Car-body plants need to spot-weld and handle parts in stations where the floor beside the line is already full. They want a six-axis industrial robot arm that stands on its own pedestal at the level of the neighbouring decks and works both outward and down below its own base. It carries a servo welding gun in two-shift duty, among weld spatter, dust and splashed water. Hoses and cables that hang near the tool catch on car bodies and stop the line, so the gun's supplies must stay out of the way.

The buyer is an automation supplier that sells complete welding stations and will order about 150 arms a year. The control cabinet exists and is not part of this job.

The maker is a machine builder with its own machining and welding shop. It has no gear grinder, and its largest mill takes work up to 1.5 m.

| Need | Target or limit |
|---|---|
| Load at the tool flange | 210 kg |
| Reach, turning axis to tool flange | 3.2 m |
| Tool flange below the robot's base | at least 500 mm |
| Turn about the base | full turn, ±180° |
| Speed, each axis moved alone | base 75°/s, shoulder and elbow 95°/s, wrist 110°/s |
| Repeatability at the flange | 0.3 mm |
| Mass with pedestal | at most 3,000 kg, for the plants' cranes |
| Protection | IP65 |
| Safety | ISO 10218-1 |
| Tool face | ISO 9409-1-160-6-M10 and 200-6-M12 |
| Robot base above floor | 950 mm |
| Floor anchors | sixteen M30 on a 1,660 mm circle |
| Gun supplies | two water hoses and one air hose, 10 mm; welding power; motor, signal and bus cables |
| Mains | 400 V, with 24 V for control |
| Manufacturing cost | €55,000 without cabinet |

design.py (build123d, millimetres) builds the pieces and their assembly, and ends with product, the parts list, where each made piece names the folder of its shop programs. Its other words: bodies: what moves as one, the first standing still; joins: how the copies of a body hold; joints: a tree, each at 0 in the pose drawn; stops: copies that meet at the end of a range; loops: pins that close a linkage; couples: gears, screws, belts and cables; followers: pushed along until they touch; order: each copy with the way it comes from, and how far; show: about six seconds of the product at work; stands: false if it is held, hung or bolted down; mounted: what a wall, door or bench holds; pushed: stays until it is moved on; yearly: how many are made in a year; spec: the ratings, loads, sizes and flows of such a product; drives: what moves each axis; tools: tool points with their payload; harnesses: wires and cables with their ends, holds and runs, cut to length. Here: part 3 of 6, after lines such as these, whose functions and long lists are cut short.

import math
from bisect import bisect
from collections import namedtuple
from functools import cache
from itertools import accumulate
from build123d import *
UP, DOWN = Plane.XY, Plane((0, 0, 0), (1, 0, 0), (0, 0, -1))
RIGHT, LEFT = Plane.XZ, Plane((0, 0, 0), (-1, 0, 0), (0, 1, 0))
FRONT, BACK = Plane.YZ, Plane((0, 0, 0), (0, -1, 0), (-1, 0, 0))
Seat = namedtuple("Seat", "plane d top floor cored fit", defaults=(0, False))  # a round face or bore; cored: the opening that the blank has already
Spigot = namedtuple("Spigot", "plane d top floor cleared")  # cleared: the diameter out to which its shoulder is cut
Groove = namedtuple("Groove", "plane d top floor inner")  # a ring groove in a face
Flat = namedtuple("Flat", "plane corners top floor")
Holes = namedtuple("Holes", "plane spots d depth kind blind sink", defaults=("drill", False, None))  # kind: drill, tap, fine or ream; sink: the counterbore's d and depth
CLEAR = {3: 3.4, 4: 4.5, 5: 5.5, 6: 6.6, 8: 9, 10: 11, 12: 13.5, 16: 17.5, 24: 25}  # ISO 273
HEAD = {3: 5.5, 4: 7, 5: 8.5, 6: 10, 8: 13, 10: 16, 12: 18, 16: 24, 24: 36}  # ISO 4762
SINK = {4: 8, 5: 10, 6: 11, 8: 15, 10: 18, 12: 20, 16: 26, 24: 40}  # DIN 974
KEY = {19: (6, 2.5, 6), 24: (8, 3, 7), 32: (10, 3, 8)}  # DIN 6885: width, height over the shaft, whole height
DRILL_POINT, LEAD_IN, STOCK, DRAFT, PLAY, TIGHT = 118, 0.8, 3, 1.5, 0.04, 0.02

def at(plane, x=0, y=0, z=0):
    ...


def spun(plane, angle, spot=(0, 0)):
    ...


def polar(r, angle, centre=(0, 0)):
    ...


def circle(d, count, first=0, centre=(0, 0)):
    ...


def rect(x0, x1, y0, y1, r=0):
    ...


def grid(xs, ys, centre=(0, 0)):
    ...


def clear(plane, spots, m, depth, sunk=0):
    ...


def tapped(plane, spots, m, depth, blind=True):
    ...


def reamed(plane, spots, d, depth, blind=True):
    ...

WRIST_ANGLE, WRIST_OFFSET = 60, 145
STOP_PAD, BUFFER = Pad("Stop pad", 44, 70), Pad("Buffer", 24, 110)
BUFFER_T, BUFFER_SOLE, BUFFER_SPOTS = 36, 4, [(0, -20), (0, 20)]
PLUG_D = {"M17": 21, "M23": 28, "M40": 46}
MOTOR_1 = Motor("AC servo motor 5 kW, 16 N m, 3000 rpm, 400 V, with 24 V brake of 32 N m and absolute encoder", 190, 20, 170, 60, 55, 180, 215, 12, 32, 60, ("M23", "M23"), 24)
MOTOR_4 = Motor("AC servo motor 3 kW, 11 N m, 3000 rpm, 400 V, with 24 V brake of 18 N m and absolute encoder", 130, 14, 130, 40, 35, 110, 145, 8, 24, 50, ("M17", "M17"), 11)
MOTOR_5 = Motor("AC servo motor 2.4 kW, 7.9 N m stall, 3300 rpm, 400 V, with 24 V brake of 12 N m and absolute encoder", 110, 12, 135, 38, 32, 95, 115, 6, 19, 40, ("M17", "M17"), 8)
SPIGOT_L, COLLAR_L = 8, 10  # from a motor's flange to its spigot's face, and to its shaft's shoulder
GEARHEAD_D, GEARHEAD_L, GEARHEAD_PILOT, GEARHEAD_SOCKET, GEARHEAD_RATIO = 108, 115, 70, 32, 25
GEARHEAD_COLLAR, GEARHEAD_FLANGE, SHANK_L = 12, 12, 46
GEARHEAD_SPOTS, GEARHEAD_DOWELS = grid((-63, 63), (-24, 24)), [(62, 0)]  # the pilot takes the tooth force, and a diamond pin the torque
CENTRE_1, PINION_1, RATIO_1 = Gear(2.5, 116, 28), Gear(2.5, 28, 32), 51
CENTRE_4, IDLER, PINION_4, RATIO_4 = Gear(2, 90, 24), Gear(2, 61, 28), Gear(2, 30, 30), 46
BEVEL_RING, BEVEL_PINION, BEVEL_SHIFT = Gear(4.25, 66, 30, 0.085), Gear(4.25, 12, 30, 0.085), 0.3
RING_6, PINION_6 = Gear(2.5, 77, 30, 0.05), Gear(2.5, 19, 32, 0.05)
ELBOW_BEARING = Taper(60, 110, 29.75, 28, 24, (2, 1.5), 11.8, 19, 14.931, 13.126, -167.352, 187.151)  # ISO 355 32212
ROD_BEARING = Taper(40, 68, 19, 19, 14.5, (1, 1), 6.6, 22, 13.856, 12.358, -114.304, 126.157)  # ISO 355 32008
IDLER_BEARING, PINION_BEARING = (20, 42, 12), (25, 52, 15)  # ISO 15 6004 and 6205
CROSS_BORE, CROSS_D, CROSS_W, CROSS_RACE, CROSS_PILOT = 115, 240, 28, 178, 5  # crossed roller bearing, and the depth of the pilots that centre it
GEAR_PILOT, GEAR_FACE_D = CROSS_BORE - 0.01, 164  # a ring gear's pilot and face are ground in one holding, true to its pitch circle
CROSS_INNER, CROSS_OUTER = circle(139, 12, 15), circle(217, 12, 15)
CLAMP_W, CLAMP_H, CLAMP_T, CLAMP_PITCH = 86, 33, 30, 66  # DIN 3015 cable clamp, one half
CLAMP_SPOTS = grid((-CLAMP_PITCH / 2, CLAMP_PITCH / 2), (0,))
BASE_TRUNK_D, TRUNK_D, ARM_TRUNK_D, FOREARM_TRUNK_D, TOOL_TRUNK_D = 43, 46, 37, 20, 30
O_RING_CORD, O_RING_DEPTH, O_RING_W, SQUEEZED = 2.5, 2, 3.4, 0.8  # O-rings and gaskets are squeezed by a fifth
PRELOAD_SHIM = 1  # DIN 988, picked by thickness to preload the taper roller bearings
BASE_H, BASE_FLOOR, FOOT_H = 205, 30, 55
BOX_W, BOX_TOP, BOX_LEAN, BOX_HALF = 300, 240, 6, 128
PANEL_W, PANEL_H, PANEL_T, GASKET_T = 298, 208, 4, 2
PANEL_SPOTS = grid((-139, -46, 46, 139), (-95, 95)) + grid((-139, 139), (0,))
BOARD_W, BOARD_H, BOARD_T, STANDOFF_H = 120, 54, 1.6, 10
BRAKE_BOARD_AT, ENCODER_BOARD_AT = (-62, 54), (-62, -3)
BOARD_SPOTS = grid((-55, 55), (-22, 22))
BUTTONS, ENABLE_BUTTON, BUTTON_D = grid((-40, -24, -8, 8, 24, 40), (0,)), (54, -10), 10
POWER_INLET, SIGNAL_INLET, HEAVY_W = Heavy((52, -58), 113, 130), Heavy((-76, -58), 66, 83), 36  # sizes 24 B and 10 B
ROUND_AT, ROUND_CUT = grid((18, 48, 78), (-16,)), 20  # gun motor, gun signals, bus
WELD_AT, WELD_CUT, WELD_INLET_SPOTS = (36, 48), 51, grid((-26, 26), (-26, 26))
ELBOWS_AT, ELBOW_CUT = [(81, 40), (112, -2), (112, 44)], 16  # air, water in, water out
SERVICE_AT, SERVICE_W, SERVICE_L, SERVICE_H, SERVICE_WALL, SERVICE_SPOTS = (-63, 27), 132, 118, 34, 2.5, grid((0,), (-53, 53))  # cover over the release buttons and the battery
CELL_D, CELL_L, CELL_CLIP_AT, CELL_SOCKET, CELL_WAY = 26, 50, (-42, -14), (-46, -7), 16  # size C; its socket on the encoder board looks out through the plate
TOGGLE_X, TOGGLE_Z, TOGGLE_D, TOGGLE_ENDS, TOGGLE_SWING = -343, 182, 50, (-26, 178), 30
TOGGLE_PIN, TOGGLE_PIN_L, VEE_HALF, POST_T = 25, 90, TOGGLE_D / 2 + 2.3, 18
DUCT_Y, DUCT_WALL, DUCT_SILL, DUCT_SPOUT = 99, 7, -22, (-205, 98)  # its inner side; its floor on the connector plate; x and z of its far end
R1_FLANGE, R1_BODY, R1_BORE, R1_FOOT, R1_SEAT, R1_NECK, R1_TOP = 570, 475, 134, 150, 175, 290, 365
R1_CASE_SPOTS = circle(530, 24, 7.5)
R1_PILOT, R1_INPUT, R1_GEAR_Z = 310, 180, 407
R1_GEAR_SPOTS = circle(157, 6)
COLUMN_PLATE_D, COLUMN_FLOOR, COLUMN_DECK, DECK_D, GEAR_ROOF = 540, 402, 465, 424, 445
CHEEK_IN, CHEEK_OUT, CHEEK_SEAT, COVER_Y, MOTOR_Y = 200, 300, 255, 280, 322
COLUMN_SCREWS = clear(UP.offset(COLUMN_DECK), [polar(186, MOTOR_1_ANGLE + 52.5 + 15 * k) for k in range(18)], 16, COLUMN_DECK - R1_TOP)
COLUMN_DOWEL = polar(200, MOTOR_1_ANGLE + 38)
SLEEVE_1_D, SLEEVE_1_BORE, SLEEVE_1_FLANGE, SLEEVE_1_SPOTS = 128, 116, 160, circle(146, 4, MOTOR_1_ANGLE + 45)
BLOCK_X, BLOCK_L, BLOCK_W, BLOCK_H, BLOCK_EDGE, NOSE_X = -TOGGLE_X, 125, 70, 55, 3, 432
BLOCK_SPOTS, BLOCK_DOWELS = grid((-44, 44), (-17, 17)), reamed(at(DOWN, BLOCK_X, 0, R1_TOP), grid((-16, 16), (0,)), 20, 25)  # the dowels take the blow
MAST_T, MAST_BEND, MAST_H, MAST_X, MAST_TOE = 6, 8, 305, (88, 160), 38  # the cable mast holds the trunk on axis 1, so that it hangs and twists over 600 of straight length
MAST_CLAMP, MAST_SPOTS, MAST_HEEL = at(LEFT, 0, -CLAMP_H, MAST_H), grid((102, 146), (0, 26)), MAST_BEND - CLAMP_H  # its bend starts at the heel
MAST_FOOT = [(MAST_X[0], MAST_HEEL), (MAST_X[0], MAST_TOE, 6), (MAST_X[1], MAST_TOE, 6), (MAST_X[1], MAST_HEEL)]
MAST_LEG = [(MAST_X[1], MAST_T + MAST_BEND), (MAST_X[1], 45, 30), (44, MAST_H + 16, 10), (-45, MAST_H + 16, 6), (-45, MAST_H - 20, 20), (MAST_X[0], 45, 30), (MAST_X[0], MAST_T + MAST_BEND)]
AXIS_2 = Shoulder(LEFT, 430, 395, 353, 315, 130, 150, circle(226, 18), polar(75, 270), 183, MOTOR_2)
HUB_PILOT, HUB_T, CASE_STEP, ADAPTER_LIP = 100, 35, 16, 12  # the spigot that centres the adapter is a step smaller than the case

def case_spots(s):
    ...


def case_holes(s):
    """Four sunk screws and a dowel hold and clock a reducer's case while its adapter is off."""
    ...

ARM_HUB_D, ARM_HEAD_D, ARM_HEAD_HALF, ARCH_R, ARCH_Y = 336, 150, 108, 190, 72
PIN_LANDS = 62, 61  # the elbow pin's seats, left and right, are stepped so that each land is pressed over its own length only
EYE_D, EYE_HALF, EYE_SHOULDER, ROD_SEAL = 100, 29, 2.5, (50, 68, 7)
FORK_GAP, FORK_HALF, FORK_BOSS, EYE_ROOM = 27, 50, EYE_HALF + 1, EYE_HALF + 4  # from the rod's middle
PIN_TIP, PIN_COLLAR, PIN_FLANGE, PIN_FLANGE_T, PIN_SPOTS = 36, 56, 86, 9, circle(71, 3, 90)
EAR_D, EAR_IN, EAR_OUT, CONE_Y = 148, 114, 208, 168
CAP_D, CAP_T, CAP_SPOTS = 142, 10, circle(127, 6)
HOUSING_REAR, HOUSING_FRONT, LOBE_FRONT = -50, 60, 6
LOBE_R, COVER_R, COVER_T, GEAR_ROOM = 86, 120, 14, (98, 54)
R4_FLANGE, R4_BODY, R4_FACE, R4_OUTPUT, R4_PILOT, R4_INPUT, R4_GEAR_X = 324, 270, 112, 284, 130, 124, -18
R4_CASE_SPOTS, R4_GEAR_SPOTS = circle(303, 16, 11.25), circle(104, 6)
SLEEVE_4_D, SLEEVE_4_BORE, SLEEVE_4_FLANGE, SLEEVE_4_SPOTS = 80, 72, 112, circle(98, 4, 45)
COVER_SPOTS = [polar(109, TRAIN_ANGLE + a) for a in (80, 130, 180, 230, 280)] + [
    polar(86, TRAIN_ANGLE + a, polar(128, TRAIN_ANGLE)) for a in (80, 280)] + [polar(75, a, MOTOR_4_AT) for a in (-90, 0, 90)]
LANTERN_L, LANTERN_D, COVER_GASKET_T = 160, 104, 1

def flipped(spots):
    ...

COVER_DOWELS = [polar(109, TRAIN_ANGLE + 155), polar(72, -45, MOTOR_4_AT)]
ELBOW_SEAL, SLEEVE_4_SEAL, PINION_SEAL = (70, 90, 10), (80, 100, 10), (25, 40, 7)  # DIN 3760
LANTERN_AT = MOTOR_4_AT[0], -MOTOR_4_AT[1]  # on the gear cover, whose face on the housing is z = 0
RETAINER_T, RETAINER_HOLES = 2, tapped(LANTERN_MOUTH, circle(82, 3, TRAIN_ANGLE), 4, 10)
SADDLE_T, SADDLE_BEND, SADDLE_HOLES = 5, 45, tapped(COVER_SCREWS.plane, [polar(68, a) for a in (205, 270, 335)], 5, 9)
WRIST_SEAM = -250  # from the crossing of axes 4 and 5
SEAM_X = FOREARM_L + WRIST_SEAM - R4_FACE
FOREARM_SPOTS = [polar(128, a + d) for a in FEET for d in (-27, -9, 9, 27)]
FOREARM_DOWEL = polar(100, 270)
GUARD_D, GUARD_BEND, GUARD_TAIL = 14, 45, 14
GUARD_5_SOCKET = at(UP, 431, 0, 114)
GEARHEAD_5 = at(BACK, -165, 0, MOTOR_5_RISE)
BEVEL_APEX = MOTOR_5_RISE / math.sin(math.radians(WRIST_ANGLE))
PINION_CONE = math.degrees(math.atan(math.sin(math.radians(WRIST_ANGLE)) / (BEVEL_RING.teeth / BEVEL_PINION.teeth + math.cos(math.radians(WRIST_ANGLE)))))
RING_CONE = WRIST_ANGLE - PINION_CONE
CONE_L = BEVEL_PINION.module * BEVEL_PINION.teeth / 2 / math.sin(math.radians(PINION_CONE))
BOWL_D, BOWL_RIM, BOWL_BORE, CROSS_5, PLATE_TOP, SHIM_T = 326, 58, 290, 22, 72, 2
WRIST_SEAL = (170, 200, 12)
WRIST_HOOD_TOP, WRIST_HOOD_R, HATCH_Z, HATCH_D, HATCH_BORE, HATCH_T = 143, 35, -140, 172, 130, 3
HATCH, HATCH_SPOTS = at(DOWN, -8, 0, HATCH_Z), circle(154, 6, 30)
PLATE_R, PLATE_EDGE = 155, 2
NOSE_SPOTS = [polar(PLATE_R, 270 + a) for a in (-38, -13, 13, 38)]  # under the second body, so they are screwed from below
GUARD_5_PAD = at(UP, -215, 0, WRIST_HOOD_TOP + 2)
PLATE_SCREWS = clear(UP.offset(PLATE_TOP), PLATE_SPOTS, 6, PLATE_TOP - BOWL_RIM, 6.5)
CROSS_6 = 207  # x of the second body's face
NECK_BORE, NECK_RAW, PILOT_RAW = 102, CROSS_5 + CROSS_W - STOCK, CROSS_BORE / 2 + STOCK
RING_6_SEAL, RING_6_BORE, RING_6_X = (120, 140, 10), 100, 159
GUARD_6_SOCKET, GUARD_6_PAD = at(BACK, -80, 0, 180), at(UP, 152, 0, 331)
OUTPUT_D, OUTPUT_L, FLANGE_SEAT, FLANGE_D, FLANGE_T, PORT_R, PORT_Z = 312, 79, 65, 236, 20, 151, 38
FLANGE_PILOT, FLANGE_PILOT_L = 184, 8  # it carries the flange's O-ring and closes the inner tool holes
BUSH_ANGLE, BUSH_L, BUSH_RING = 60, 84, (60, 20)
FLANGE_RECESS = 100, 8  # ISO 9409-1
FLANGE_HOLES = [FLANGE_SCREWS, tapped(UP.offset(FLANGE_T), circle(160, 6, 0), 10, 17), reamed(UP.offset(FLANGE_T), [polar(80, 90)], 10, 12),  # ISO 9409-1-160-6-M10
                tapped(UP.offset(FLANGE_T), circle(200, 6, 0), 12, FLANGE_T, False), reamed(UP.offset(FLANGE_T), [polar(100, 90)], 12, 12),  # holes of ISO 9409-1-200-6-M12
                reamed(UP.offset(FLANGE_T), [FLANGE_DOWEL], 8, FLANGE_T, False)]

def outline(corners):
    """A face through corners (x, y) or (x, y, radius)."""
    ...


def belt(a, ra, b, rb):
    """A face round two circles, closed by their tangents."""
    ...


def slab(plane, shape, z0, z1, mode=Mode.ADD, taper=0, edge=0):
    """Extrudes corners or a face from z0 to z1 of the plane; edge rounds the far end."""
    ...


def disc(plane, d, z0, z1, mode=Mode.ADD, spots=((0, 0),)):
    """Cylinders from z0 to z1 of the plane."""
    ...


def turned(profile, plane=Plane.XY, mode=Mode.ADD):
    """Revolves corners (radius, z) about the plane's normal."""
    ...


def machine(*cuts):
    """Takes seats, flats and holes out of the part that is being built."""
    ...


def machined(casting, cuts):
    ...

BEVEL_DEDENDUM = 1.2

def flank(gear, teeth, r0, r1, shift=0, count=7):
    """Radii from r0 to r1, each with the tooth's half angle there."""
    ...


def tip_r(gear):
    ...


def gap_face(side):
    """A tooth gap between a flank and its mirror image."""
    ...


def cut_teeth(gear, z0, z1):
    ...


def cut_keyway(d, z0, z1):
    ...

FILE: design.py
def steps(*lands, edge=0.5, inside=False):
    """A turned outline from lands (d, z0, z1) that follow each other, with every standing corner chamfered."""
    way, points = -1 if inside else 1, []
    for k, (d, z0, z1) in enumerate(lands):
        r = d / 2
        before, after = (k == end or way * lands[k + n][0] < way * d for end, n in ((0, -1), (len(lands) - 1, 1)))
        points += ([(r - way * edge, z0), (r, z0 + edge)] if before else [(r, z0)]) + ([(r, z1 - edge), (r - way * edge, z1)] if after else [(r, z1)])
    return points


def bore(*lands, edge=0.5):
    return steps(*lands, edge=edge, inside=True)


Turning = namedtuple("Turning", "outside inside grooves", defaults=(None, ()))  # grooves: d and z of each O-ring


def o_ring_groove(d, z):
    turned(rect(d / 2 - O_RING_DEPTH, d / 2, z - O_RING_W / 2, z + O_RING_W / 2), mode=Mode.SUBTRACT)


def key_seat(d, z, length):
    width, over_shaft, height = KEY[d]
    return Flat(at(FRONT, d / 2, 0, z), rect(-width / 2, width / 2, -length / 2, length / 2, width / 2 - 0.1), 0, over_shaft - height)


def blank(turning):
    inside = turning.inside or [(0, turning.outside[0][1]), (0, turning.outside[-1][1])]
    turned(turning.outside + inside[::-1])
    for groove in turning.grooves:
        o_ring_groove(*groove)


CENTRE_1_BORE, CENTRE_4_BORE = R1_BORE + 6, SLEEVE_4_D + 9
CENTRE_1_BLANK = Turning(steps((2 * tip_r(CENTRE_1), 0, CENTRE_1.width)), bore((CENTRE_1_BORE, 0, CENTRE_1.width)))
CENTRE_1_SCREWS = clear(UP.offset(CENTRE_1.width), R1_GEAR_SPOTS, 6, CENTRE_1.width, 7)
CENTRE_4_BLANK = Turning(steps((2 * tip_r(CENTRE_4), 0, CENTRE_4.width)), bore((CENTRE_4_BORE, 0, CENTRE_4.width)))
CENTRE_4_SCREWS = clear(UP.offset(CENTRE_4.width), R4_GEAR_SPOTS, 6, CENTRE_4.width, 7)
PINION_1_L = MOTOR_1.shaft_l - COLLAR_L + 1
PINION_1_BLANK = Turning(steps((56, 0, PINION_1_L - PINION_1.width), (2 * tip_r(PINION_1), PINION_1_L - PINION_1.width, PINION_1_L)), bore((MOTOR_1.shaft, 0, PINION_1_L)))
IDLER_BLANK = Turning(steps((2 * tip_r(IDLER), 0, IDLER.width)), bore((IDLER_BEARING[1] - TIGHT, 0, IDLER_BEARING[2]), (37, IDLER_BEARING[2], IDLER.width - IDLER_BEARING[2]), (IDLER_BEARING[1] - TIGHT, IDLER.width - IDLER_BEARING[2], IDLER.width)))
SHANK_D, PINION_COLLAR, PINION_SEAT, PINION_6_L = GEARHEAD_SOCKET + 2 * TIGHT, 40, 22, 38  # a wrist pinion's shank is a tight fit in the gearhead, which holds 770 N m without play; the key only secures it


def pinion_bore(back, tip):
    return [(CLEAR[8] / 2, back - SHANK_L), (CLEAR[8] / 2, back + PINION_SEAT), (SINK[8] / 2, back + PINION_SEAT), (SINK[8] / 2, tip)]


def shank_key_seat(back):
    return key_seat(GEARHEAD_SOCKET, back - SHANK_L / 2, 40)


PINION_6_BLANK = Turning(steps((SHANK_D, -SHANK_L, 0), (PINION_COLLAR, 0, PINION_6_L - PINION_6.width), (2 * tip_r(PINION_6), PINION_6_L - PINION_6.width, PINION_6_L)), pinion_bore(0, PINION_6_L))
RING_6_HUB = CROSS_6 - RING_6_X - RING_6.width
RING_6_L = CROSS_6 - 143
RING_6_BLANK = Turning(steps((GEAR_PILOT, -CROSS_PILOT, 0), (GEAR_FACE_D, 0, RING_6_HUB), (2 * tip_r(RING_6), RING_6_HUB, RING_6_HUB + RING_6.width), (RING_6_SEAL[0], RING_6_HUB + RING_6.width, RING_6_L), edge=1),
                       bore((RING_6_BORE, -CROSS_PILOT, RING_6_L), edge=1))
RING_6_HOLES = tapped(DOWN, CROSS_INNER, 8, 18)
SHAFT_4_TEETH = -6 - PINION_4.width, -6  # from the gear cover's face
SHAFT_4_END = LANTERN_L - MOTOR_4.shaft_l - 2
SHAFT_4_SEATS = [(PINION_BEARING[0] + TIGHT / 2, 0, 30), (MOTOR_4.shaft - PLAY, 30, SHAFT_4_END)]
SHAFT_4_BLANK = Turning(steps((2 * tip_r(PINION_4), *SHAFT_4_TEETH), (32, SHAFT_4_TEETH[1], 0), *SHAFT_4_SEATS))
SHAFT_4_KEY_SEAT = key_seat(MOTOR_4.shaft, SHAFT_4_END - 20, 32)


def make_axis_1_centre_gear():
    with BuildPart() as gear:
        blank(CENTRE_1_BLANK)
        cut_teeth(CENTRE_1, 0, CENTRE_1.width)
        machine(CENTRE_1_SCREWS)
    return gear.part


def make_axis_1_pinion():
    with BuildPart() as pinion:
        blank(PINION_1_BLANK)
        cut_teeth(PINION_1, PINION_1_L - PINION_1.width, PINION_1_L)
        cut_keyway(MOTOR_1.shaft, 0, PINION_1_L)
    return pinion.part


def make_axis_4_centre_gear():
    with BuildPart() as gear:
        blank(CENTRE_4_BLANK)
        cut_teeth(CENTRE_4, 0, CENTRE_4.width)
        machine(CENTRE_4_SCREWS)
    return gear.part


def make_idler():
    with BuildPart() as gear:
        blank(IDLER_BLANK)
        cut_teeth(IDLER, 0, IDLER.width)
    return gear.part


def make_axis_4_pinion_shaft():
    with BuildPart() as shaft:
        blank(SHAFT_4_BLANK)
        cut_teeth(PINION_4, *SHAFT_4_TEETH)
        machine(SHAFT_4_KEY_SEAT)
    return shaft.part


def make_axis_6_pinion():
    with BuildPart() as pinion:
        blank(PINION_6_BLANK)
        cut_teeth(PINION_6, PINION_6_L - PINION_6.width, PINION_6_L)
        machine(shank_key_seat(0))
    return pinion.part


def make_axis_6_ring_gear():
    with BuildPart() as gear:
        blank(RING_6_BLANK)
        cut_teeth(RING_6, RING_6_HUB, RING_6_HUB + RING_6.width)
        machine(RING_6_HOLES)
    return gear.part


def on_cone(cone, along, above):
    """Radius and z of a point of a bevel gear whose apex is the origin and whose back lies toward -z; above counts from the pitch cone, at the heel."""
    s, c, above = math.sin(math.radians(cone)), math.cos(math.radians(cone)), above * along / CONE_L
    return along * s + above * c, above * s - along * c


def heel_flank(gear, cone, shift, count=7, beyond=1.5):
    """One flank of a tooth gap on the back cone: (height over the pitch cone, half width), root first."""
    teeth = gear.teeth / math.cos(math.radians(cone))
    r = gear.module * teeth / 2
    points = [polar(q, 180 / teeth - half) for q, half in flank(gear, teeth, r - (BEVEL_DEDENDUM - shift) * gear.module, r + (1 + shift) * gear.module + beyond, shift, count)]
    return [(x - r, y) for x, y in points]


def cut_bevel_teeth(gear, cone, shift):
    sections = []
    for along in (CONE_L - gear.width - 2, CONE_L + 2 + 10 * math.sin(math.radians(cone))):
        r, z = on_cone(cone, along, 0)
        sections.append(Plane((r, 0, z), (-z, 0, r), (r, 0, z)) * gap_face([(x * along / CONE_L, y * along / CONE_L) for x, y in heel_flank(gear, cone, shift)]))
    cutter = loft(sections, ruled=True, mode=Mode.PRIVATE)
    add([Rot(0, 0, 360 * k / gear.teeth) * cutter for k in range(gear.teeth)], mode=Mode.SUBTRACT)


TOE_L = CONE_L - BEVEL_RING.width
RING_TIP, PINION_TIP = (1 - BEVEL_SHIFT) * BEVEL_RING.module, (1 + BEVEL_SHIFT) * BEVEL_PINION.module
RING_HUB_Z, RING_BACK_Z = CROSS_5 - SHIM_T - BEVEL_APEX, -53 - BEVEL_APEX
RING_HEEL, RING_TOE = on_cone(RING_CONE, CONE_L, RING_TIP), on_cone(RING_CONE, TOE_L, RING_TIP)
RING_PILOT = GEAR_PILOT, RING_HUB_Z, RING_HUB_Z + SHIM_T + CROSS_PILOT
BEVEL_RING_BLANK = Turning(
    [(WRIST_SEAL[0] / 2 - 1, RING_BACK_Z), (WRIST_SEAL[0] / 2, RING_BACK_Z + 1), (WRIST_SEAL[0] / 2, RING_BACK_Z + 16), (RING_HEEL[0] - 1, RING_BACK_Z + 16), (RING_HEEL[0], RING_BACK_Z + 17), RING_HEEL,
     RING_TOE, (GEAR_FACE_D / 2, RING_TOE[1]), (GEAR_FACE_D / 2, RING_HUB_Z - 1), (GEAR_FACE_D / 2 - 1, RING_HUB_Z), (RING_PILOT[0] / 2, RING_HUB_Z), *steps(RING_PILOT)[2:]],
    bore((157, RING_BACK_Z, RING_HUB_Z - 36), (NECK_BORE, RING_HUB_Z - 36, RING_PILOT[2]), edge=1))
BEVEL_RUN_OUT = Groove(UP, 2 * RING_TOE[0], RING_TOE[1], RING_TOE[1] - 12, 190)  # groove in which the cutter runs out
BEVEL_SCREWS = clear(at(DOWN, z=RING_HUB_Z - 36), CROSS_INNER, 8, 36)
PINION_BACK_Z = GEARHEAD_5.origin.X + GEARHEAD_COLLAR - BEVEL_APEX * math.cos(math.radians(WRIST_ANGLE))
PINION_HEEL, PINION_TOE = on_cone(PINION_CONE, CONE_L, PINION_TIP), on_cone(PINION_CONE, TOE_L, PINION_TIP)
BEVEL_PINION_BLANK = Turning([*steps((SHANK_D, PINION_BACK_Z - SHANK_L, PINION_BACK_Z), (PINION_COLLAR, PINION_BACK_Z, PINION_HEEL[1]))[:-2], (PINION_COLLAR / 2, PINION_HEEL[1]), PINION_HEEL, PINION_TOE],
                             pinion_bore(PINION_BACK_Z, PINION_TOE[1]))


def make_bevel_ring():
    with BuildPart() as gear:
        blank(BEVEL_RING_BLANK)
        machine(BEVEL_RUN_OUT)
        cut_bevel_teeth(BEVEL_RING, RING_CONE, -BEVEL_SHIFT)
        machine(BEVEL_SCREWS)
    return gear.part


def make_bevel_pinion():
    with BuildPart() as pinion:
        blank(BEVEL_PINION_BLANK)
        cut_bevel_teeth(BEVEL_PINION, PINION_CONE, BEVEL_SHIFT)
        machine(shank_key_seat(PINION_BACK_Z))
    return pinion.part


def make_bevel_shim():  # picked by thickness to set the mesh
    with BuildPart() as shim:
        with BuildSketch():
            Circle(82)
            Circle(CROSS_BORE / 2 + 0.3, mode=Mode.SUBTRACT)
            with Locations(*CROSS_INNER):
                Circle(CLEAR[8] / 2, mode=Mode.SUBTRACT)
        extrude(amount=SHIM_T)
    return shim.part


# ---------------------------------------------------------------- turned pieces

SLEEVE_1_BLANK = Turning(steps((SLEEVE_1_D - 0.2, R1_FOOT + 40 - COLUMN_DECK, 0), (SLEEVE_1_FLANGE, 0, 8), edge=1), bore((SLEEVE_1_BORE, R1_FOOT + 40 - COLUMN_DECK, 8), edge=2.5),
                         [(SLEEVE_1_D, -10), (SLEEVE_1_D, R1_FOOT + 130 - COLUMN_DECK)])
SLEEVE_4_L = R4_FACE + 8 - HOUSING_REAR + COVER_T + 6
SLEEVE_4_BLANK = Turning(steps((SLEEVE_4_D, -SLEEVE_4_L, 0), (SLEEVE_4_FLANGE, 0, 8), edge=1), bore((SLEEVE_4_BORE, -SLEEVE_4_L, 8), edge=2), [(SLEEVE_4_D, -24)])
SLEEVE_5_ENDS, SLEEVE_5_COLLAR = (-26, 90), (CROSS_5 + CROSS_PILOT + 0.1, CROSS_5 + CROSS_W - CROSS_PILOT)  # it lines the bore of axis 5; its collar is shut in between the bearing's two pilots
SLEEVE_5_BLANK = Turning(steps((NECK_BORE - 1, SLEEVE_5_ENDS[0], SLEEVE_5_COLLAR[0]), (CROSS_BORE - 0.4, *SLEEVE_5_COLLAR), (NECK_BORE - 3, SLEEVE_5_COLLAR[1], SLEEVE_5_ENDS[1])), bore((NECK_BORE - 11, *SLEEVE_5_ENDS), edge=2.5))
SLEEVE_1_SCREWS, SLEEVE_4_SCREWS = clear(UP.offset(8), SLEEVE_1_SPOTS, 5, 8), clear(UP.offset(8), SLEEVE_4_SPOTS, 5, 8)
PIN_END = CONE_Y + ELBOW_BEARING.width - 3
PIN_SEATS = [(ELBOW_BEARING.bore + TIGHT, -PIN_END, 1 - ARM_HEAD_HALF), (PIN_LANDS[1] + 2 * TIGHT, 1 - ARM_HEAD_HALF, 54), (PIN_LANDS[0] + 2 * TIGHT, 54, ARM_HEAD_HALF),
             (ELBOW_SEAL[0], ARM_HEAD_HALF, CONE_Y), (ELBOW_BEARING.bore + TIGHT, CONE_Y, PIN_END)]  # its collar stops on the arm's left face
ELBOW_PIN_BLANK = Turning(steps(*PIN_SEATS, edge=0.4))
DRAW_HOLES = [tapped(end.offset(PIN_END), [(0, 0)], 16, 28) for end in (UP, DOWN)]  # a draw bolt pulls it in and out
SPACER_L = CONE_Y - ARM_HEAD_HALF
ELBOW_SPACER_BLANK = Turning(steps((ELBOW_SEAL[0], 0, SPACER_L), edge=0.8), bore((ELBOW_BEARING.bore + 0.1, 0, SPACER_L)))
CAP_SPIGOT = CONE_Y + ELBOW_BEARING.width + PRELOAD_SHIM - EAR_OUT
ELBOW_CAP_BLANK = Turning(steps((ELBOW_BEARING.d - 0.1, CAP_SPIGOT, 0), (CAP_D, 0, CAP_T), (112, CAP_T, CAP_T + 8), edge=1), [(49, CAP_SPIGOT), (49, 4), (0, 4), (0, CAP_T + 8)], [(ELBOW_BEARING.d, -5)])
CAP_SCREWS = clear(UP.offset(CAP_T), CAP_SPOTS, 6, CAP_T)
END_CAP = 110, 8  # closes the left ear's ring
ELBOW_RING_T = CAP_T + 2
ELBOW_RING_BLANK = Turning(steps((ELBOW_BEARING.d - 0.1, CAP_SPIGOT, 0), (EAR_D - 2, 0, ELBOW_RING_T), edge=1),
                           steps((98, CAP_SPIGOT, ELBOW_RING_T - END_CAP[1]), (END_CAP[0], ELBOW_RING_T - END_CAP[1], ELBOW_RING_T), inside=True), ELBOW_CAP_BLANK.grooves)
ELBOW_RING_SCREWS = clear(UP.offset(ELBOW_RING_T), CAP_SPOTS, 6, ELBOW_RING_T, 6.5)
ROD_PIN_BLANK = Turning(steps((PIN_TIP - PLAY, 1 - FORK_HALF, 1 - FORK_BOSS), (ROD_BEARING.bore + PLAY / 2, 1 - FORK_BOSS, FORK_BOSS + PRELOAD_SHIM), (48, FORK_BOSS + PRELOAD_SHIM, EYE_ROOM), (PIN_COLLAR - PLAY, EYE_ROOM, FORK_HALF), (PIN_FLANGE, FORK_HALF, FORK_HALF + PIN_FLANGE_T), edge=0.8))
ROD_PIN_SCREWS = clear(UP.offset(FORK_HALF + PIN_FLANGE_T), PIN_SPOTS, 6, PIN_FLANGE_T, 4)
ROD_SPACER_L = FORK_BOSS - EYE_SHOULDER - ROD_BEARING.width
ROD_SPACER_BLANK = Turning(steps((ROD_SEAL[0], 0, ROD_SPACER_L)), bore((ROD_BEARING.bore + 0.1, 0, ROD_SPACER_L)))  # the seal's lip runs on it
IDLER_PIN_BLANK = Turning(steps((IDLER_BEARING[0] - PLAY, -10, 0))[:-1] + steps((IDLER_BEARING[0] + TIGHT / 2, 0, IDLER.width), (27, IDLER.width, IDLER.width + 4))[1:],
                          [(CLEAR[8] / 2, -10), (CLEAR[8] / 2, IDLER.width - 5), (7, IDLER.width - 5), (7, IDLER.width + 4)])
COUPLING_L = 78
COUPLING_BLANK = Turning(steps((45, 0, COUPLING_L), edge=1), bore((MOTOR_4.shaft, 0, COUPLING_L)))
COUPLING_SCREW = tapped(at(BACK, -22.5, 0, 20), [(0, 0)], 6, 11, False)
TOOL_FLANGE_BLANK = Turning(steps((FLANGE_PILOT - 0.2, -FLANGE_PILOT_L, 0), (FLANGE_D - 0.1, 0, FLANGE_T), edge=1),
                            [(0, -FLANGE_PILOT_L), (0, FLANGE_T - FLANGE_RECESS[1]), (FLANGE_RECESS[0] / 2, FLANGE_T - FLANGE_RECESS[1]), (FLANGE_RECESS[0] / 2, FLANGE_T - 1), (FLANGE_RECESS[0] / 2 + 1, FLANGE_T)],
                            [(FLANGE_PILOT, -FLANGE_PILOT_L / 2)])


def turned_piece(turning, *holes):
    with BuildPart() as piece:
        blank(turning)
        machine(*holes)
    return piece.part


def make_axis_1_sleeve():
    return turned_piece(SLEEVE_1_BLANK, SLEEVE_1_SCREWS)


def make_axis_4_sleeve():
    return turned_piece(SLEEVE_4_BLANK, SLEEVE_4_SCREWS)


def make_axis_5_sleeve():
    return turned_piece(SLEEVE_5_BLANK)


def make_elbow_pin():
    return turned_piece(ELBOW_PIN_BLANK, *DRAW_HOLES)


def make_elbow_spacer():
    return turned_piece(ELBOW_SPACER_BLANK)


def make_elbow_ring():
    return turned_piece(ELBOW_RING_BLANK, ELBOW_RING_SCREWS)


def make_elbow_cap():
    return turned_piece(ELBOW_CAP_BLANK, CAP_SCREWS)


def make_rod_pin():
    return turned_piece(ROD_PIN_BLANK, ROD_PIN_SCREWS)


def make_rod_spacer():
    return turned_piece(ROD_SPACER_BLANK)


def make_idler_pin():
    return turned_piece(IDLER_PIN_BLANK)


def make_tool_flange():
    return turned_piece(TOOL_FLANGE_BLANK, *FLANGE_HOLES)


def make_coupling_sleeve():
    with BuildPart() as sleeve:
        blank(COUPLING_BLANK)
        cut_keyway(MOTOR_4.shaft, 0, COUPLING_L)
        machine(COUPLING_SCREW)
    return sleeve.part


# ---------------------------------------------------------------- milled, cut, bent and printed pieces

PLATE_BLANK = [(97, 44 - STOCK), (BOWL_BORE / 2 + STOCK, 44 - STOCK), (BOWL_BORE / 2 + STOCK + 0.5, BOWL_RIM - STOCK), (BOWL_D / 2, BOWL_RIM - STOCK), (BOWL_D / 2 - 0.4, PLATE_TOP - PLATE_EDGE, 6), (BOWL_D / 2 - PLATE_EDGE - STOCK, PLATE_TOP + STOCK), (97, PLATE_TOP + STOCK), (96, BOWL_RIM - STOCK)]
BEARING_PLATE_CUTS = [
    Seat(UP, BOWL_D + 10, PLATE_TOP + STOCK, PLATE_TOP, 190),
    Seat(UP, WRIST_SEAL[1], PLATE_TOP, CROSS_5 + CROSS_W - 1, 192, True),
    PLATE_SCREWS._replace(depth=PLATE_SCREWS.depth + STOCK),
    tapped(UP.offset(PLATE_TOP), NOSE_SPOTS, 6, PLATE_TOP - BOWL_RIM + STOCK, False),
    Seat(DOWN, BOWL_BORE + 20, STOCK - 44, -44, 190),
    Spigot(DOWN, BOWL_BORE - 0.1, -44, -BOWL_RIM, BOWL_D + 2),
    Seat(DOWN, CROSS_D + 3 * PLAY, -44, -CROSS_5 - CROSS_W, 192, True),
    tapped(at(DOWN, z=CROSS_5 + CROSS_W), CROSS_OUTER, 8, 14),
]


@cache
def bearing_plate_casting():
    with BuildPart() as plate:
        turned(PLATE_BLANK)
    return plate.part


def make_bearing_plate():
    return machined(bearing_plate_casting(), BEARING_PLATE_CUTS)


BLOCK_SCREWS, BLOCK_DOWEL_HOLES = clear(UP.offset(BLOCK_H), BLOCK_SPOTS, 16, BLOCK_H, 17), reamed(UP.offset(BLOCK_H), BLOCK_DOWELS.spots, BLOCK_DOWELS.d, BLOCK_H, False)
TOGGLE_BLANK = Turning(steps((TOGGLE_D, *TOGGLE_ENDS), edge=3))
TOGGLE_BORE = Holes(RIGHT.offset(TOGGLE_D / 2), [(0, 0)], TOGGLE_PIN + 0.5, TOGGLE_D)


def make_stop_block():
    with BuildPart() as block:
        slab(FRONT, rect(-BLOCK_W / 2, BLOCK_W / 2, 0, BLOCK_H, BLOCK_EDGE), -BLOCK_L / 2, BLOCK_L / 2)
        machine(BLOCK_SCREWS, BLOCK_DOWEL_HOLES)
    return block.part


def make_swinging_stop():
    return turned_piece(TOGGLE_BLANK, TOGGLE_BORE)


MAST_SCREWS, MAST_CLAMP_HOLES = clear(UP.offset(MAST_T), MAST_SPOTS, 6, MAST_T), tapped(MAST_CLAMP, CLAMP_SPOTS, 6, MAST_T, False)


def make_cable_mast():
    with BuildPart() as mast:
        slab(UP, MAST_FOOT, 0, MAST_T)
        revolve(mast.faces().sort_by(Axis.Y)[0], Axis((0, MAST_HEEL, MAST_T + MAST_BEND), (-1, 0, 0)), 90)
        slab(RIGHT, MAST_LEG, CLAMP_H, CLAMP_H + MAST_T)
        machine(MAST_SCREWS, MAST_CLAMP_HOLES)
    return mast.part


def heavy_spots(inlet, centre=(0, 0)):
    return grid((-inlet.screws / 2, inlet.screws / 2), (-16, 16), centre)


BOARD_HOLES = [spot for centre in (BRAKE_BOARD_AT, ENCODER_BOARD_AT) for spot in grid((-55, 55), (-22, 22), centre)]
HEAVY_HOLES = [spot for inlet in (POWER_INLET, SIGNAL_INLET) for spot in heavy_spots(inlet, inlet.at)] + [(WELD_AT[0] + x, WELD_AT[1] + y) for x, y in WELD_INLET_SPOTS]
BUTTON_HOLES = [(BRAKE_BOARD_AT[0] + x, BRAKE_BOARD_AT[1] - y) for x, y in (*BUTTONS, ENABLE_BUTTON)]
EARTH_AT = (82, 72)
SERVICE_HOLES = tapped(spun(UP.offset(PANEL_T), 0, SERVICE_AT), SERVICE_SPOTS, 5, PANEL_T, False)
PANEL_HOLES = [tapped(UP.offset(PANEL_T), BOARD_HOLES, 3, PANEL_T, False), tapped(UP.offset(PANEL_T), HEAVY_HOLES, 4, PANEL_T, False), tapped(UP.offset(PANEL_T), [EARTH_AT], 6, PANEL_T, False),
               *[Holes(UP.offset(PANEL_T), spots, d, PANEL_T, "fine") for spots, d in ((ROUND_AT, ROUND_CUT), (ELBOWS_AT, ELBOW_CUT))], SERVICE_HOLES, tapped(UP.offset(PANEL_T), [CELL_CLIP_AT], 6, PANEL_T, False)]


@cache
def connector_plate_blank():
    with BuildPart() as plate:
        with BuildSketch():
            RectangleRounded(PANEL_W, PANEL_H, 10)
            with Locations(*PANEL_SPOTS):
                Circle(CLEAR[6] / 2, mode=Mode.SUBTRACT)
            with Locations(*BUTTON_HOLES):
                Circle(BUTTON_D / 2, mode=Mode.SUBTRACT)
            for inlet in (POWER_INLET, SIGNAL_INLET):
                with Locations(inlet.at):
                    RectangleRounded(inlet.cut, HEAVY_W, 2, mode=Mode.SUBTRACT)
            with Locations(WELD_AT):
                Circle(WELD_CUT / 2, mode=Mode.SUBTRACT)
            with Locations((ENCODER_BOARD_AT[0] + CELL_SOCKET[0], ENCODER_BOARD_AT[1] - CELL_SOCKET[1])):
                Circle(CELL_WAY / 2, mode=Mode.SUBTRACT)
        extrude(amount=PANEL_T)
    return plate.part


def make_connector_plate():
    return machined(connector_plate_blank(), PANEL_HOLES)


def make_connector_gasket():
    with BuildPart() as gasket:
        with BuildSketch():
            RectangleRounded(PANEL_W, PANEL_H, 10)
            RectangleRounded(PANEL_W - 40, PANEL_H - 36, 4, mode=Mode.SUBTRACT)
            add(outline(rect(DUCT_Y - DUCT_WALL, BOX_HALF + 4, DUCT_SILL - DUCT_WALL, PANEL_H / 2 - 10, 3)))  # seals the water duct off
            add(outline(rect(DUCT_Y, BOX_HALF, DUCT_SILL, PANEL_H / 2 - 18, 3)), mode=Mode.SUBTRACT)
            with Locations(*PANEL_SPOTS):
                Circle(CLEAR[6] / 2, mode=Mode.SUBTRACT)
        extrude(amount=GASKET_T)
    return gasket.part


def service_rim():
    with BuildSketch(mode=Mode.PRIVATE) as rim:
        RectangleRounded(SERVICE_W, SERVICE_L, 10)
        RectangleRounded(SERVICE_W - 7, SERVICE_L - 7, 6.5, mode=Mode.SUBTRACT)
        with Locations(*SERVICE_SPOTS):
            Circle(5.5)
            Circle(CLEAR[5] / 2, mode=Mode.SUBTRACT)
    return rim.face()

def make_service_cover():
    with BuildPart() as cover:
        slab(UP, service_rim(), 0, SERVICE_H - SERVICE_WALL)
        slab(UP, rect(-SERVICE_W / 2, SERVICE_W / 2, -SERVICE_L / 2, SERVICE_L / 2, 10), SERVICE_H - SERVICE_WALL, SERVICE_H, edge=1)
        disc(UP, CLEAR[5], 0, SERVICE_H, Mode.SUBTRACT, SERVICE_SPOTS)
    return cover.part


def make_service_gasket():
    with BuildPart() as gasket:
        slab(UP, service_rim(), 0, GASKET_T)
    return gasket.part


def make_gear_cover_gasket():
    with BuildPart() as gasket:
        with BuildSketch():
            add(belt((0, 0), COVER_R - 1, LANTERN_AT, LOBE_R - 1))
            add(belt((0, 0), GEAR_ROOM[0], LANTERN_AT, GEAR_ROOM[1]), mode=Mode.SUBTRACT)
            with Locations(*flipped(COVER_SPOTS + COVER_DOWELS)):
                Circle(CLEAR[8] / 2, mode=Mode.SUBTRACT)
        extrude(amount=COVER_GASKET_T)
    return gasket.part


def make_bearing_retainer():  # keeps the pinion shaft's bearing in its aluminium seat when this is warm
    with BuildPart() as retainer:
        with BuildSketch():
            Circle(GEAR_ROOM[1] - 5)
            Circle(PINION_BEARING[1] / 2 - 3, mode=Mode.SUBTRACT)
            with Locations(*RETAINER_HOLES.spots):
                Circle(CLEAR[4] / 2, mode=Mode.SUBTRACT)
        extrude(amount=RETAINER_T)
    return retainer.part


def make_cable_saddle():  # the bundles bend over it into axis 4
    r, top = SLEEVE_4_BORE / 2 - 1, SADDLE_T + SADDLE_BEND + 1
    horn = [(r, SADDLE_T - 1), (r + 12, SADDLE_T - 1), (r + 12, top - 7, 32), (r + SADDLE_BEND + 5, top - 7, 3), (r + SADDLE_BEND + 5, top, 3), (r, top, SADDLE_BEND)]
    with BuildPart() as saddle:
        turned(rect(SLEEVE_4_D / 2 + 2, 78, 0, SADDLE_T))
        revolve(Plane.XZ * outline(horn), Axis.Z, 180)
        disc(UP, CLEAR[5], 0, SADDLE_T, Mode.SUBTRACT, SADDLE_HOLES.spots)
    return saddle.part


def bare_board():
    with BuildPart() as board:
        with BuildSketch():
            Rectangle(BOARD_W, BOARD_H)
            with Locations(*BOARD_SPOTS):
                Circle(1.6, mode=Mode.SUBTRACT)
        extrude(amount=BOARD_T)
    return board.part


def make_brake_board():
    return bare_board()


def make_encoder_board():
    return bare_board()


def make_wrist_hatch():
    with BuildPart() as hatch:
        with BuildSketch():
            Circle(HATCH_D / 2)
            with Locations(*HATCH_SPOTS):
                Circle(CLEAR[5] / 2, mode=Mode.SUBTRACT)
        extrude(amount=HATCH_T)
    return hatch.part


BUFFER_SCREWS = clear(UP.offset(BUFFER_T), BUFFER_SPOTS, 6, BUFFER_T, BUFFER_T - BUFFER_SOLE)


def soft_pad(size):
    with BuildPart() as pad:
        with BuildSketch():
            Rectangle(size.w, size.l)
        extrude(amount=BUFFER_T)
        machine(BUFFER_SCREWS)
    return pad.part


def make_buffer():
    return soft_pad(BUFFER)


def make_stop_pad():
    return soft_pad(STOP_PAD)


GUARD_5_END = GUARD_5_PAD.origin + Vector(SEAM_X - WRIST_SEAM, 0, GUARD_D / 2) - GUARD_5_SOCKET.origin
GUARD_5 = [(0, -18), (0, 80, GUARD_BEND), (235, 80, GUARD_BEND), (GUARD_5_END.X - 40, GUARD_5_END.Z, GUARD_BEND), (GUARD_5_END.X + GUARD_TAIL, GUARD_5_END.Z)]  # from the socket's mouth; corners with their radii
GUARD_6_END = GUARD_6_PAD.origin + Vector(0, 0, GUARD_D / 2) - GUARD_6_SOCKET.origin
GUARD_6 = [(18, 0), (-162, 0, 70), (-162, GUARD_6_END.Z, 70), (GUARD_6_END.X + GUARD_TAIL, GUARD_6_END.Z)]


def guard_moves(corners):
    """Straights (length) and bends (angle, radius) of a guard, in turn."""
    ways = [math.degrees(math.atan2(b[1] - a[1], b[0] - a[0])) for a, b in zip(corners, corners[1:])]
    bends = [((b - a + 180) % 360 - 180, c[2]) for a, b, c in zip(ways, ways[1:], corners[1:])]
    taken = [0, *(r * math.tan(math.radians(abs(a)) / 2) for a, r in bends), 0]
    return ways[0], [math.dist(a[:2], b[:2]) - p - q for a, b, p, q in zip(corners, corners[1:], taken, taken[1:])], bends


def guard(corners):
    way, straights, bends = guard_moves(corners)
    with BuildPart() as hoop:
        with BuildLine() as path:
            last = PolarLine(corners[0], straights[0], way)
            for (angle, radius), length in zip(bends, straights[1:]):
                last = JernArc(last @ 1, last % 1, radius, angle)
                last = Line(last @ 1, last @ 1 + (last % 1) * length)
        with BuildSketch(Plane(corners[0], z_dir=polar(1, way))):
            Circle(GUARD_D / 2)
        sweep(path=path.line)
        disc(at(RIGHT, corners[-1][0] - GUARD_TAIL, corners[-1][1]), CLEAR[6], -GUARD_D, GUARD_D, Mode.SUBTRACT)
    return hoop.part


def make_axis_5_guard():
    return guard(GUARD_5)


def make_axis_6_guard():
    return guard(GUARD_6)


BUSH_GRIP, BUSH_SEAL = -BUSH_L + 22, -19  # middles of the rubber ring and of the O-ring, from the ear's underside


def make_bushing_half():
    r, ring = RING_6_BORE / 2 - 0.15, BUSH_RING[0] / 2 - 2  # the halves squeeze the ring, and meet on flange sealant
    with BuildPart() as half:
        turned([(r, 0), (r, 1 - BUSH_L), (r - 1, -BUSH_L), (34, -BUSH_L), (24, BUSH_GRIP - 12), (24, BUSH_GRIP - 10.2), (ring, BUSH_GRIP - 10.2), (ring, BUSH_GRIP + 10.2), (24, BUSH_GRIP + 10.2),
                (26, BUSH_GRIP + 25), (r - 4, -12), (r - 4, 0)])
        o_ring_groove(RING_6_BORE, BUSH_SEAL)
        slab(UP, rect(-60, 0, -60, 60), -100, 10, Mode.SUBTRACT)
        slab(UP, rect(r - 4, 78, -9, 9, 3), 0, 5)
        disc(UP, CLEAR[5], 0, 5, Mode.SUBTRACT, circle(139, 1))
    return half.part


def make_bushing_ring():
    with BuildPart() as ring:
        with BuildSketch():
            Circle(BUSH_RING[0] / 2)
            Circle(TOOL_TRUNK_D / 2, mode=Mode.SUBTRACT)
            with Locations((BUSH_RING[0] / 2, 0)):
                Rectangle(BUSH_RING[0], 1, mode=Mode.SUBTRACT)  # slit, to open it round the bundle
        extrude(amount=BUSH_RING[1])
    return ring.part


# ---------------------------------------------------------------- bought: servo motors; the flange's face is z = 0, the shaft points down, the sockets lie toward -y


def octagon(flats, corner, r=3):
    a, b = flats / 2, flats / 2 - corner
    return [(a, -b, r), (a, b, r), (b, a, r), (-b, a, r), (-a, b, r), (-a, -b, r), (-b, -a, r), (b, -a, r)]


def motor_outline(m):
    return octagon(m.square - 4, 0.23 * m.square)


def motor_grooves(m, z0, z1):
    disc(UP, HEAD[m.screw] + 5, z0, z1, Mode.SUBTRACT, circle(m.pcd, 4, 45))


def motor_sockets(m):
    """Mouths of the power socket and the encoder socket, which look toward the flange."""
    return [(way * (PLUG_D[plug] / 2 + 6), -m.square / 2 - PLUG_D[plug] / 2 - 6, m.stator + m.brake - 22) for way, plug in zip((1, -1), m.plugs)]


@cache
def make_motor_stator(m):
    with BuildPart() as stator:
        slab(UP, rect(-m.square / 2, m.square / 2, -m.square / 2, m.square / 2, m.square / 9), 0, m.flange)
        slab(UP, motor_outline(m), m.flange, m.stator, edge=1)
        turned([(0, 0), (m.spigot / 2 - PLAY, 0), (m.spigot / 2 - PLAY, 0.8 - SPIGOT_L), (m.spigot / 2 - 0.8, -SPIGOT_L), (0, -SPIGOT_L)])
        turned(rect(m.spigot / 2 - O_RING_DEPTH, m.spigot / 2, -SPIGOT_L / 2 - O_RING_W / 2, -SPIGOT_L / 2 + O_RING_W / 2), mode=Mode.SUBTRACT)
        motor_grooves(m, m.flange, m.stator)
        disc(UP, CLEAR[m.screw], 0, m.flange, Mode.SUBTRACT, circle(m.pcd, 4, 45))
        disc(UP, m.shaft + 8.1, -SPIGOT_L, m.stator, Mode.SUBTRACT)
        disc(UP, 0.52 * m.square + 2, m.flange, m.stator - 12, Mode.SUBTRACT)
    return stator.part


@cache
def make_motor_brake(m):
    with BuildPart() as brake:
        slab(UP, motor_outline(m), m.stator, m.stator + m.brake, edge=1)
        motor_grooves(m, m.stator, m.stator + m.brake)
        disc(UP, m.shaft + 2, m.stator, m.stator + m.brake, Mode.SUBTRACT)
        disc(UP, 0.6 * m.square + 4, m.stator + 7.5, m.stator + 16.5, Mode.SUBTRACT)
    return brake.part


@cache
def make_motor_encoder(m):
    z = m.stator + m.brake
    with BuildPart() as encoder:
        slab(UP, octagon(m.square, 0.29 * m.square), z, z + m.encoder, edge=2.5)
        motor_grooves(m, z, z + m.encoder)
        disc(UP, 0.4 * m.square, z, z + 18, Mode.SUBTRACT)
        for (x, y, mouth), d in zip(motor_sockets(m), map(PLUG_D.get, m.plugs)):
            slab(UP, rect(x - d / 2, x + d / 2, y, 4 - m.square / 2), z + 2, z + d + 2)
            disc(UP, d + 2, mouth, z + d + 3, spots=[(x, y)])
    return encoder.part


def shaft_key(d, z0, z1):
    slab(FRONT, rect(-KEY[d][0] / 2, KEY[d][0] / 2, z0, z1, KEY[d][0] / 2 - 0.1), d / 2 - 3, d / 2 + KEY[d][1])


def shaft_thread(m):
    return tapped(at(DOWN, z=-m.shaft_l), [(0, 0)], 10 if m.shaft > 30 else 6, 22)


@cache
def make_motor_rotor(m):
    z, core = m.stator + m.brake, 0.52 * m.square
    with BuildPart() as rotor:
        blank(Turning(steps((m.shaft - PLAY, -m.shaft_l, -COLLAR_L), (m.shaft + 8, -COLLAR_L, m.flange + 0.1), (core, m.flange + 0.1, m.stator - 12.1), (m.shaft + 8, m.stator - 12.1, m.stator - 1),
                            (m.shaft, m.stator - 1, m.stator + 8), (0.6 * m.square, m.stator + 8, m.stator + 16), (m.shaft, m.stator + 16, z + 8), (0.35 * m.square, z + 8, z + 11))))  # magnets, brake disc, code disc
        shaft_key(m.shaft, 3 - m.shaft_l, -COLLAR_L - 3)
        machine(shaft_thread(m))
    return rotor.part


# ---------------------------------------------------------------- bought: reducers and gearheads

R1_OUTPUT_HOLES = [tapped(UP.offset(R1_TOP), COLUMN_SCREWS.spots, 16, 34), reamed(UP.offset(R1_TOP), [COLUMN_DOWEL], 12, 15)]
R1_INPUT_HOLES = tapped(UP.offset(R1_GEAR_Z), R1_GEAR_SPOTS, 6, 16)


def make_axis_1_reducer_case():
    with BuildPart() as case:
        blank(Turning(steps((R1_BODY - 2 * PLAY, R1_FOOT, R1_SEAT), (R1_FLANGE, R1_SEAT, BASE_H), (R1_BODY + 10, BASE_H, BASE_H + 25), (R1_BODY, BASE_H + 25, R1_NECK), edge=1.5),
                      bore((390.1, R1_FOOT, 185), (420, 185, 255), (390.1, 255, R1_NECK))))
        o_ring_groove(R1_BODY, R1_SEAT - 12)
        disc(UP, CLEAR[16], R1_SEAT, BASE_H, Mode.SUBTRACT, R1_CASE_SPOTS)
    return case.part


def make_axis_1_reducer_output():
    with BuildPart() as output:
        blank(Turning(steps((390, R1_FOOT, 185.1), (418, 185.1, 254.9), (390, 254.9, R1_NECK + 2), (446, R1_NECK + 2, R1_TOP - 22), (470, R1_TOP - 22, R1_TOP), (R1_PILOT - 2 * PLAY, R1_TOP, R1_TOP + 12), edge=1),
                      bore((SLEEVE_1_D, R1_FOOT, 299.9), (R1_INPUT + 22, 299.9, 320.1), (R1_INPUT + 0.1, 320.1, R1_TOP + 12), edge=3)))
        o_ring_groove(R1_PILOT, R1_TOP + 6)
        machine(*R1_OUTPUT_HOLES)
    return output.part


def make_axis_1_reducer_input():
    with BuildPart() as hub:
        blank(Turning(steps((R1_INPUT + 20, 300, 320), (R1_INPUT, 320, R1_GEAR_Z), (CENTRE_1_BORE - PLAY, R1_GEAR_Z, R1_GEAR_Z + 8)), bore((R1_BORE - 2, 300, R1_GEAR_Z + 8))))
        machine(R1_INPUT_HOLES)
    return hub.part


def shoulder_output_holes(s):
    dowel = reamed(at(DOWN, z=s.face), flipped([s.dowel]), 12, 15)
    if s is AXIS_2:
        return [tapped(at(DOWN, z=s.face), s.spots, 16, 34), dowel]
    return [clear(UP.offset(COVER_Y - 4), s.spots, 16, COVER_Y - 4 - s.face, 17), dowel]


def make_shoulder_reducer_case(s):
    with BuildPart() as case:
        blank(Turning(steps((s.body - 2 * PLAY, s.case, CHEEK_SEAT), (s.flange - 1, CHEEK_SEAT, COVER_Y), (s.body - CASE_STEP - 2 * PLAY, COVER_Y, COVER_Y + SPIGOT_L), edge=1),
                      bore((s.output + 0.1, s.case, 205), (s.output + 20, 205, 245), (s.output + 0.1, 245, COVER_Y + SPIGOT_L)), [(s.body, CHEEK_SEAT - 12), (s.body - CASE_STEP, COVER_Y + SPIGOT_L / 2)]))
        disc(UP, CLEAR[12], CHEEK_SEAT, COVER_Y, Mode.SUBTRACT, case_spots(s))
        machine(*case_holes(s))
    return case.part


def make_shoulder_reducer_output(s):
    with BuildPart() as output:
        blank(Turning(steps((HUB_PILOT - 2 * PLAY, s.face - 10, s.face), (s.output, s.face, 205.1), (s.output + 18, 205.1, 244.9), (s.output, 244.9, COVER_Y - 4), edge=1),
                      [(0, s.face - 10), (0, 199.9), (24, 199.9), (24, 220.1), (18.05, 220.1), (18.05, 250), (29, 250), (29, COVER_Y - 4)]))
        machine(*shoulder_output_holes(s))
    return output.part


@cache
def make_shoulder_reducer_input():
    top = MOTOR_Y - COLLAR_L
    with BuildPart() as gear:
        blank(Turning(steps((46, 200, 220), (36, 220, 252), (56, 252, top))))
        disc(UP, MOTOR_1.shaft, top - 52, top, Mode.SUBTRACT)
        cut_keyway(MOTOR_1.shaft, top - 52, top)
    return gear.part


R4_CASE_SCREWS = clear(UP.offset(HOUSING_FRONT + 30), R4_CASE_SPOTS, 10, 30, 11)
R4_OUTPUT_HOLES = [tapped(UP.offset(R4_FACE), FOREARM_SPOTS, 12, 20, False), tapped(UP.offset(R4_FACE + 8), SLEEVE_4_SPOTS, 5, 12), reamed(UP.offset(R4_FACE), [FOREARM_DOWEL], 12, 15)]
R4_INPUT_HOLES = tapped(at(DOWN, z=R4_GEAR_X), R4_GEAR_SPOTS, 6, 16)


def make_axis_4_reducer_case():
    with BuildPart() as case:
        blank(Turning(steps((R4_BODY - 2 * PLAY, 0, HOUSING_FRONT), (R4_FLANGE, HOUSING_FRONT, HOUSING_FRONT + 30), edge=1), bore((220.1, 0, 25), (242, 25, 65), (220.1, 65, HOUSING_FRONT + 30))))
        o_ring_groove(R4_BODY, HOUSING_FRONT - 12)
        machine(R4_CASE_SCREWS)
    return case.part


def make_axis_4_reducer_output():
    with BuildPart() as output:
        blank(Turning(steps((220, 0, 25.1), (240, 25.1, 64.9), (220, 64.9, R4_FACE - 20), (R4_OUTPUT, R4_FACE - 20, R4_FACE), (R4_PILOT - 2 * PLAY, R4_FACE, R4_FACE + 8), edge=1),
                      bore((R4_INPUT + 0.1, 0, 14.9), (R4_INPUT + 16, 14.9, 30.1), (SLEEVE_4_D + 0.1, 30.1, R4_FACE + 8))))
        machine(*R4_OUTPUT_HOLES)
    return output.part


def make_axis_4_reducer_input():
    with BuildPart() as hub:
        blank(Turning(steps((CENTRE_4_BORE - PLAY, R4_GEAR_X - 6, R4_GEAR_X), (R4_INPUT, R4_GEAR_X, 15), (R4_INPUT + 14, 15, 30)), bore((SLEEVE_4_D + 3, R4_GEAR_X - 6, 30))))
        machine(R4_INPUT_HOLES)
    return hub.part


GEARHEAD_MOTOR_HOLES = tapped(UP.offset(GEARHEAD_L), circle(MOTOR_5.pcd, 4, 45), MOTOR_5.screw, 14)
SOCKET_FLOOR = SHANK_L + 1 - GEARHEAD_COLLAR
GEARHEAD_TIP_HOLE = tapped(at(DOWN, z=SOCKET_FLOOR), [(0, 0)], 8, 14)


@cache
def make_gearhead_case():
    half = MOTOR_5.square / 2
    with BuildPart() as case:
        blank(Turning(steps((GEARHEAD_PILOT - PLAY, -10, 0), (GEARHEAD_D, 0, GEARHEAD_L - 30), (GEARHEAD_D - 8, GEARHEAD_L - 30, GEARHEAD_L)), grooves=[(GEARHEAD_PILOT, -5)]))
        slab(UP, [(-73, -34, 8), (-30, -50, 30), (30, -50, 30), (73, -34, 8), (73, 34, 8), (30, 50, 30), (-30, 50, 30), (-73, 34, 8)], 0, GEARHEAD_FLANGE)
        slab(UP, rect(-half, half, -half, half, 12), GEARHEAD_L - 22, GEARHEAD_L)  # adapter flange
        turned([(0, -10), (27.55, -10), (27.55, 19.9), (42, 19.9), (42, 60.1), (22, 60.1), (22, 70.1), (19.05, 70.1), (19.05, GEARHEAD_L - 9), (MOTOR_5.spigot / 2, GEARHEAD_L - 9), (MOTOR_5.spigot / 2, GEARHEAD_L), (0, GEARHEAD_L)], mode=Mode.SUBTRACT)
        disc(UP, CLEAR[8], 0, GEARHEAD_FLANGE, Mode.SUBTRACT, GEARHEAD_SPOTS)
        machine(GEARHEAD_MOTOR_HOLES, reamed(UP.offset(GEARHEAD_FLANGE), GEARHEAD_DOWELS, 10, GEARHEAD_FLANGE, False))
    return case.part


@cache
def make_gearhead_output():
    with BuildPart() as carrier:
        blank(Turning(steps((55, -GEARHEAD_COLLAR, 20), (82, 20, 60))))
        machine(Seat(DOWN, GEARHEAD_SOCKET, GEARHEAD_COLLAR, -SOCKET_FLOOR, fit=True), GEARHEAD_TIP_HOLE)
        cut_keyway(GEARHEAD_SOCKET, -GEARHEAD_COLLAR, SOCKET_FLOOR)
    return carrier.part


@cache
def make_gearhead_input():
    top = GEARHEAD_L - COLLAR_L
    with BuildPart() as sun:
        blank(Turning(steps((43, 60.1, 70), (38, 70, top))))
        disc(UP, MOTOR_5.shaft, top - 32, top, Mode.SUBTRACT)
        cut_keyway(MOTOR_5.shaft, top - 32, top)
    return sun.part


# ---------------------------------------------------------------- bought: bearings, seals and small parts


@cache
def make_cup(b):
    slope = math.tan(math.radians(b.angle))
    with BuildPart() as cup:
        turned([(0.04 - b.apex * slope, 0), (b.d / 2, 0, b.corners[1]), (b.d / 2, b.cup), (0.04 + (b.cup - b.apex) * slope, b.cup)])
    return cup.part


@cache
def make_cone(b):
    half = math.radians(b.angle - b.lean)  # the roller's own taper
    slope, long = math.tan(math.radians(b.lean) - half), 0.68 * b.cone
    low, high = b.width - 0.87 * b.cone, b.width - 0.19 * b.cone  # the raceway lies between two ribs
    r_low, r_high = (low - b.apex) * slope + 0.05, (high - b.apex) * slope + 0.05
    cage, flare = (b.bore + b.d) / 4 + 0.2 * b.roller, 0.41 * b.cone * math.tan(math.radians(b.lean))
    with BuildPart() as cone:
        with Locations((0, 0, (low + high) / 2)):
            Cone(cage - flare, cage + flare, 0.82 * b.cone)
            Cone(cage - flare - 0.12 * b.roller, cage + flare - 0.12 * b.roller, 0.82 * b.cone, mode=Mode.SUBTRACT)
        with Locations(*[Rot(0, 0, 360 * k / b.rollers) * Pos(0, 0, b.apex) * Rot(0, b.lean, 0) * Pos(0, 0, b.middle) for k in range(b.rollers)]):
            Cone((b.middle - long / 2) * math.tan(half), (b.middle + long / 2) * math.tan(half), long)
        turned([(b.bore / 2, b.width - b.cone), (r_low + 0.12 * b.roller, b.width - b.cone), (r_low + 0.12 * b.roller, low), (r_low, low), (r_high, high),
                (r_high + 0.35 * b.roller, high), (r_high + 0.35 * b.roller, b.width), (b.bore / 2, b.width, b.corners[0])])
    return cone.part
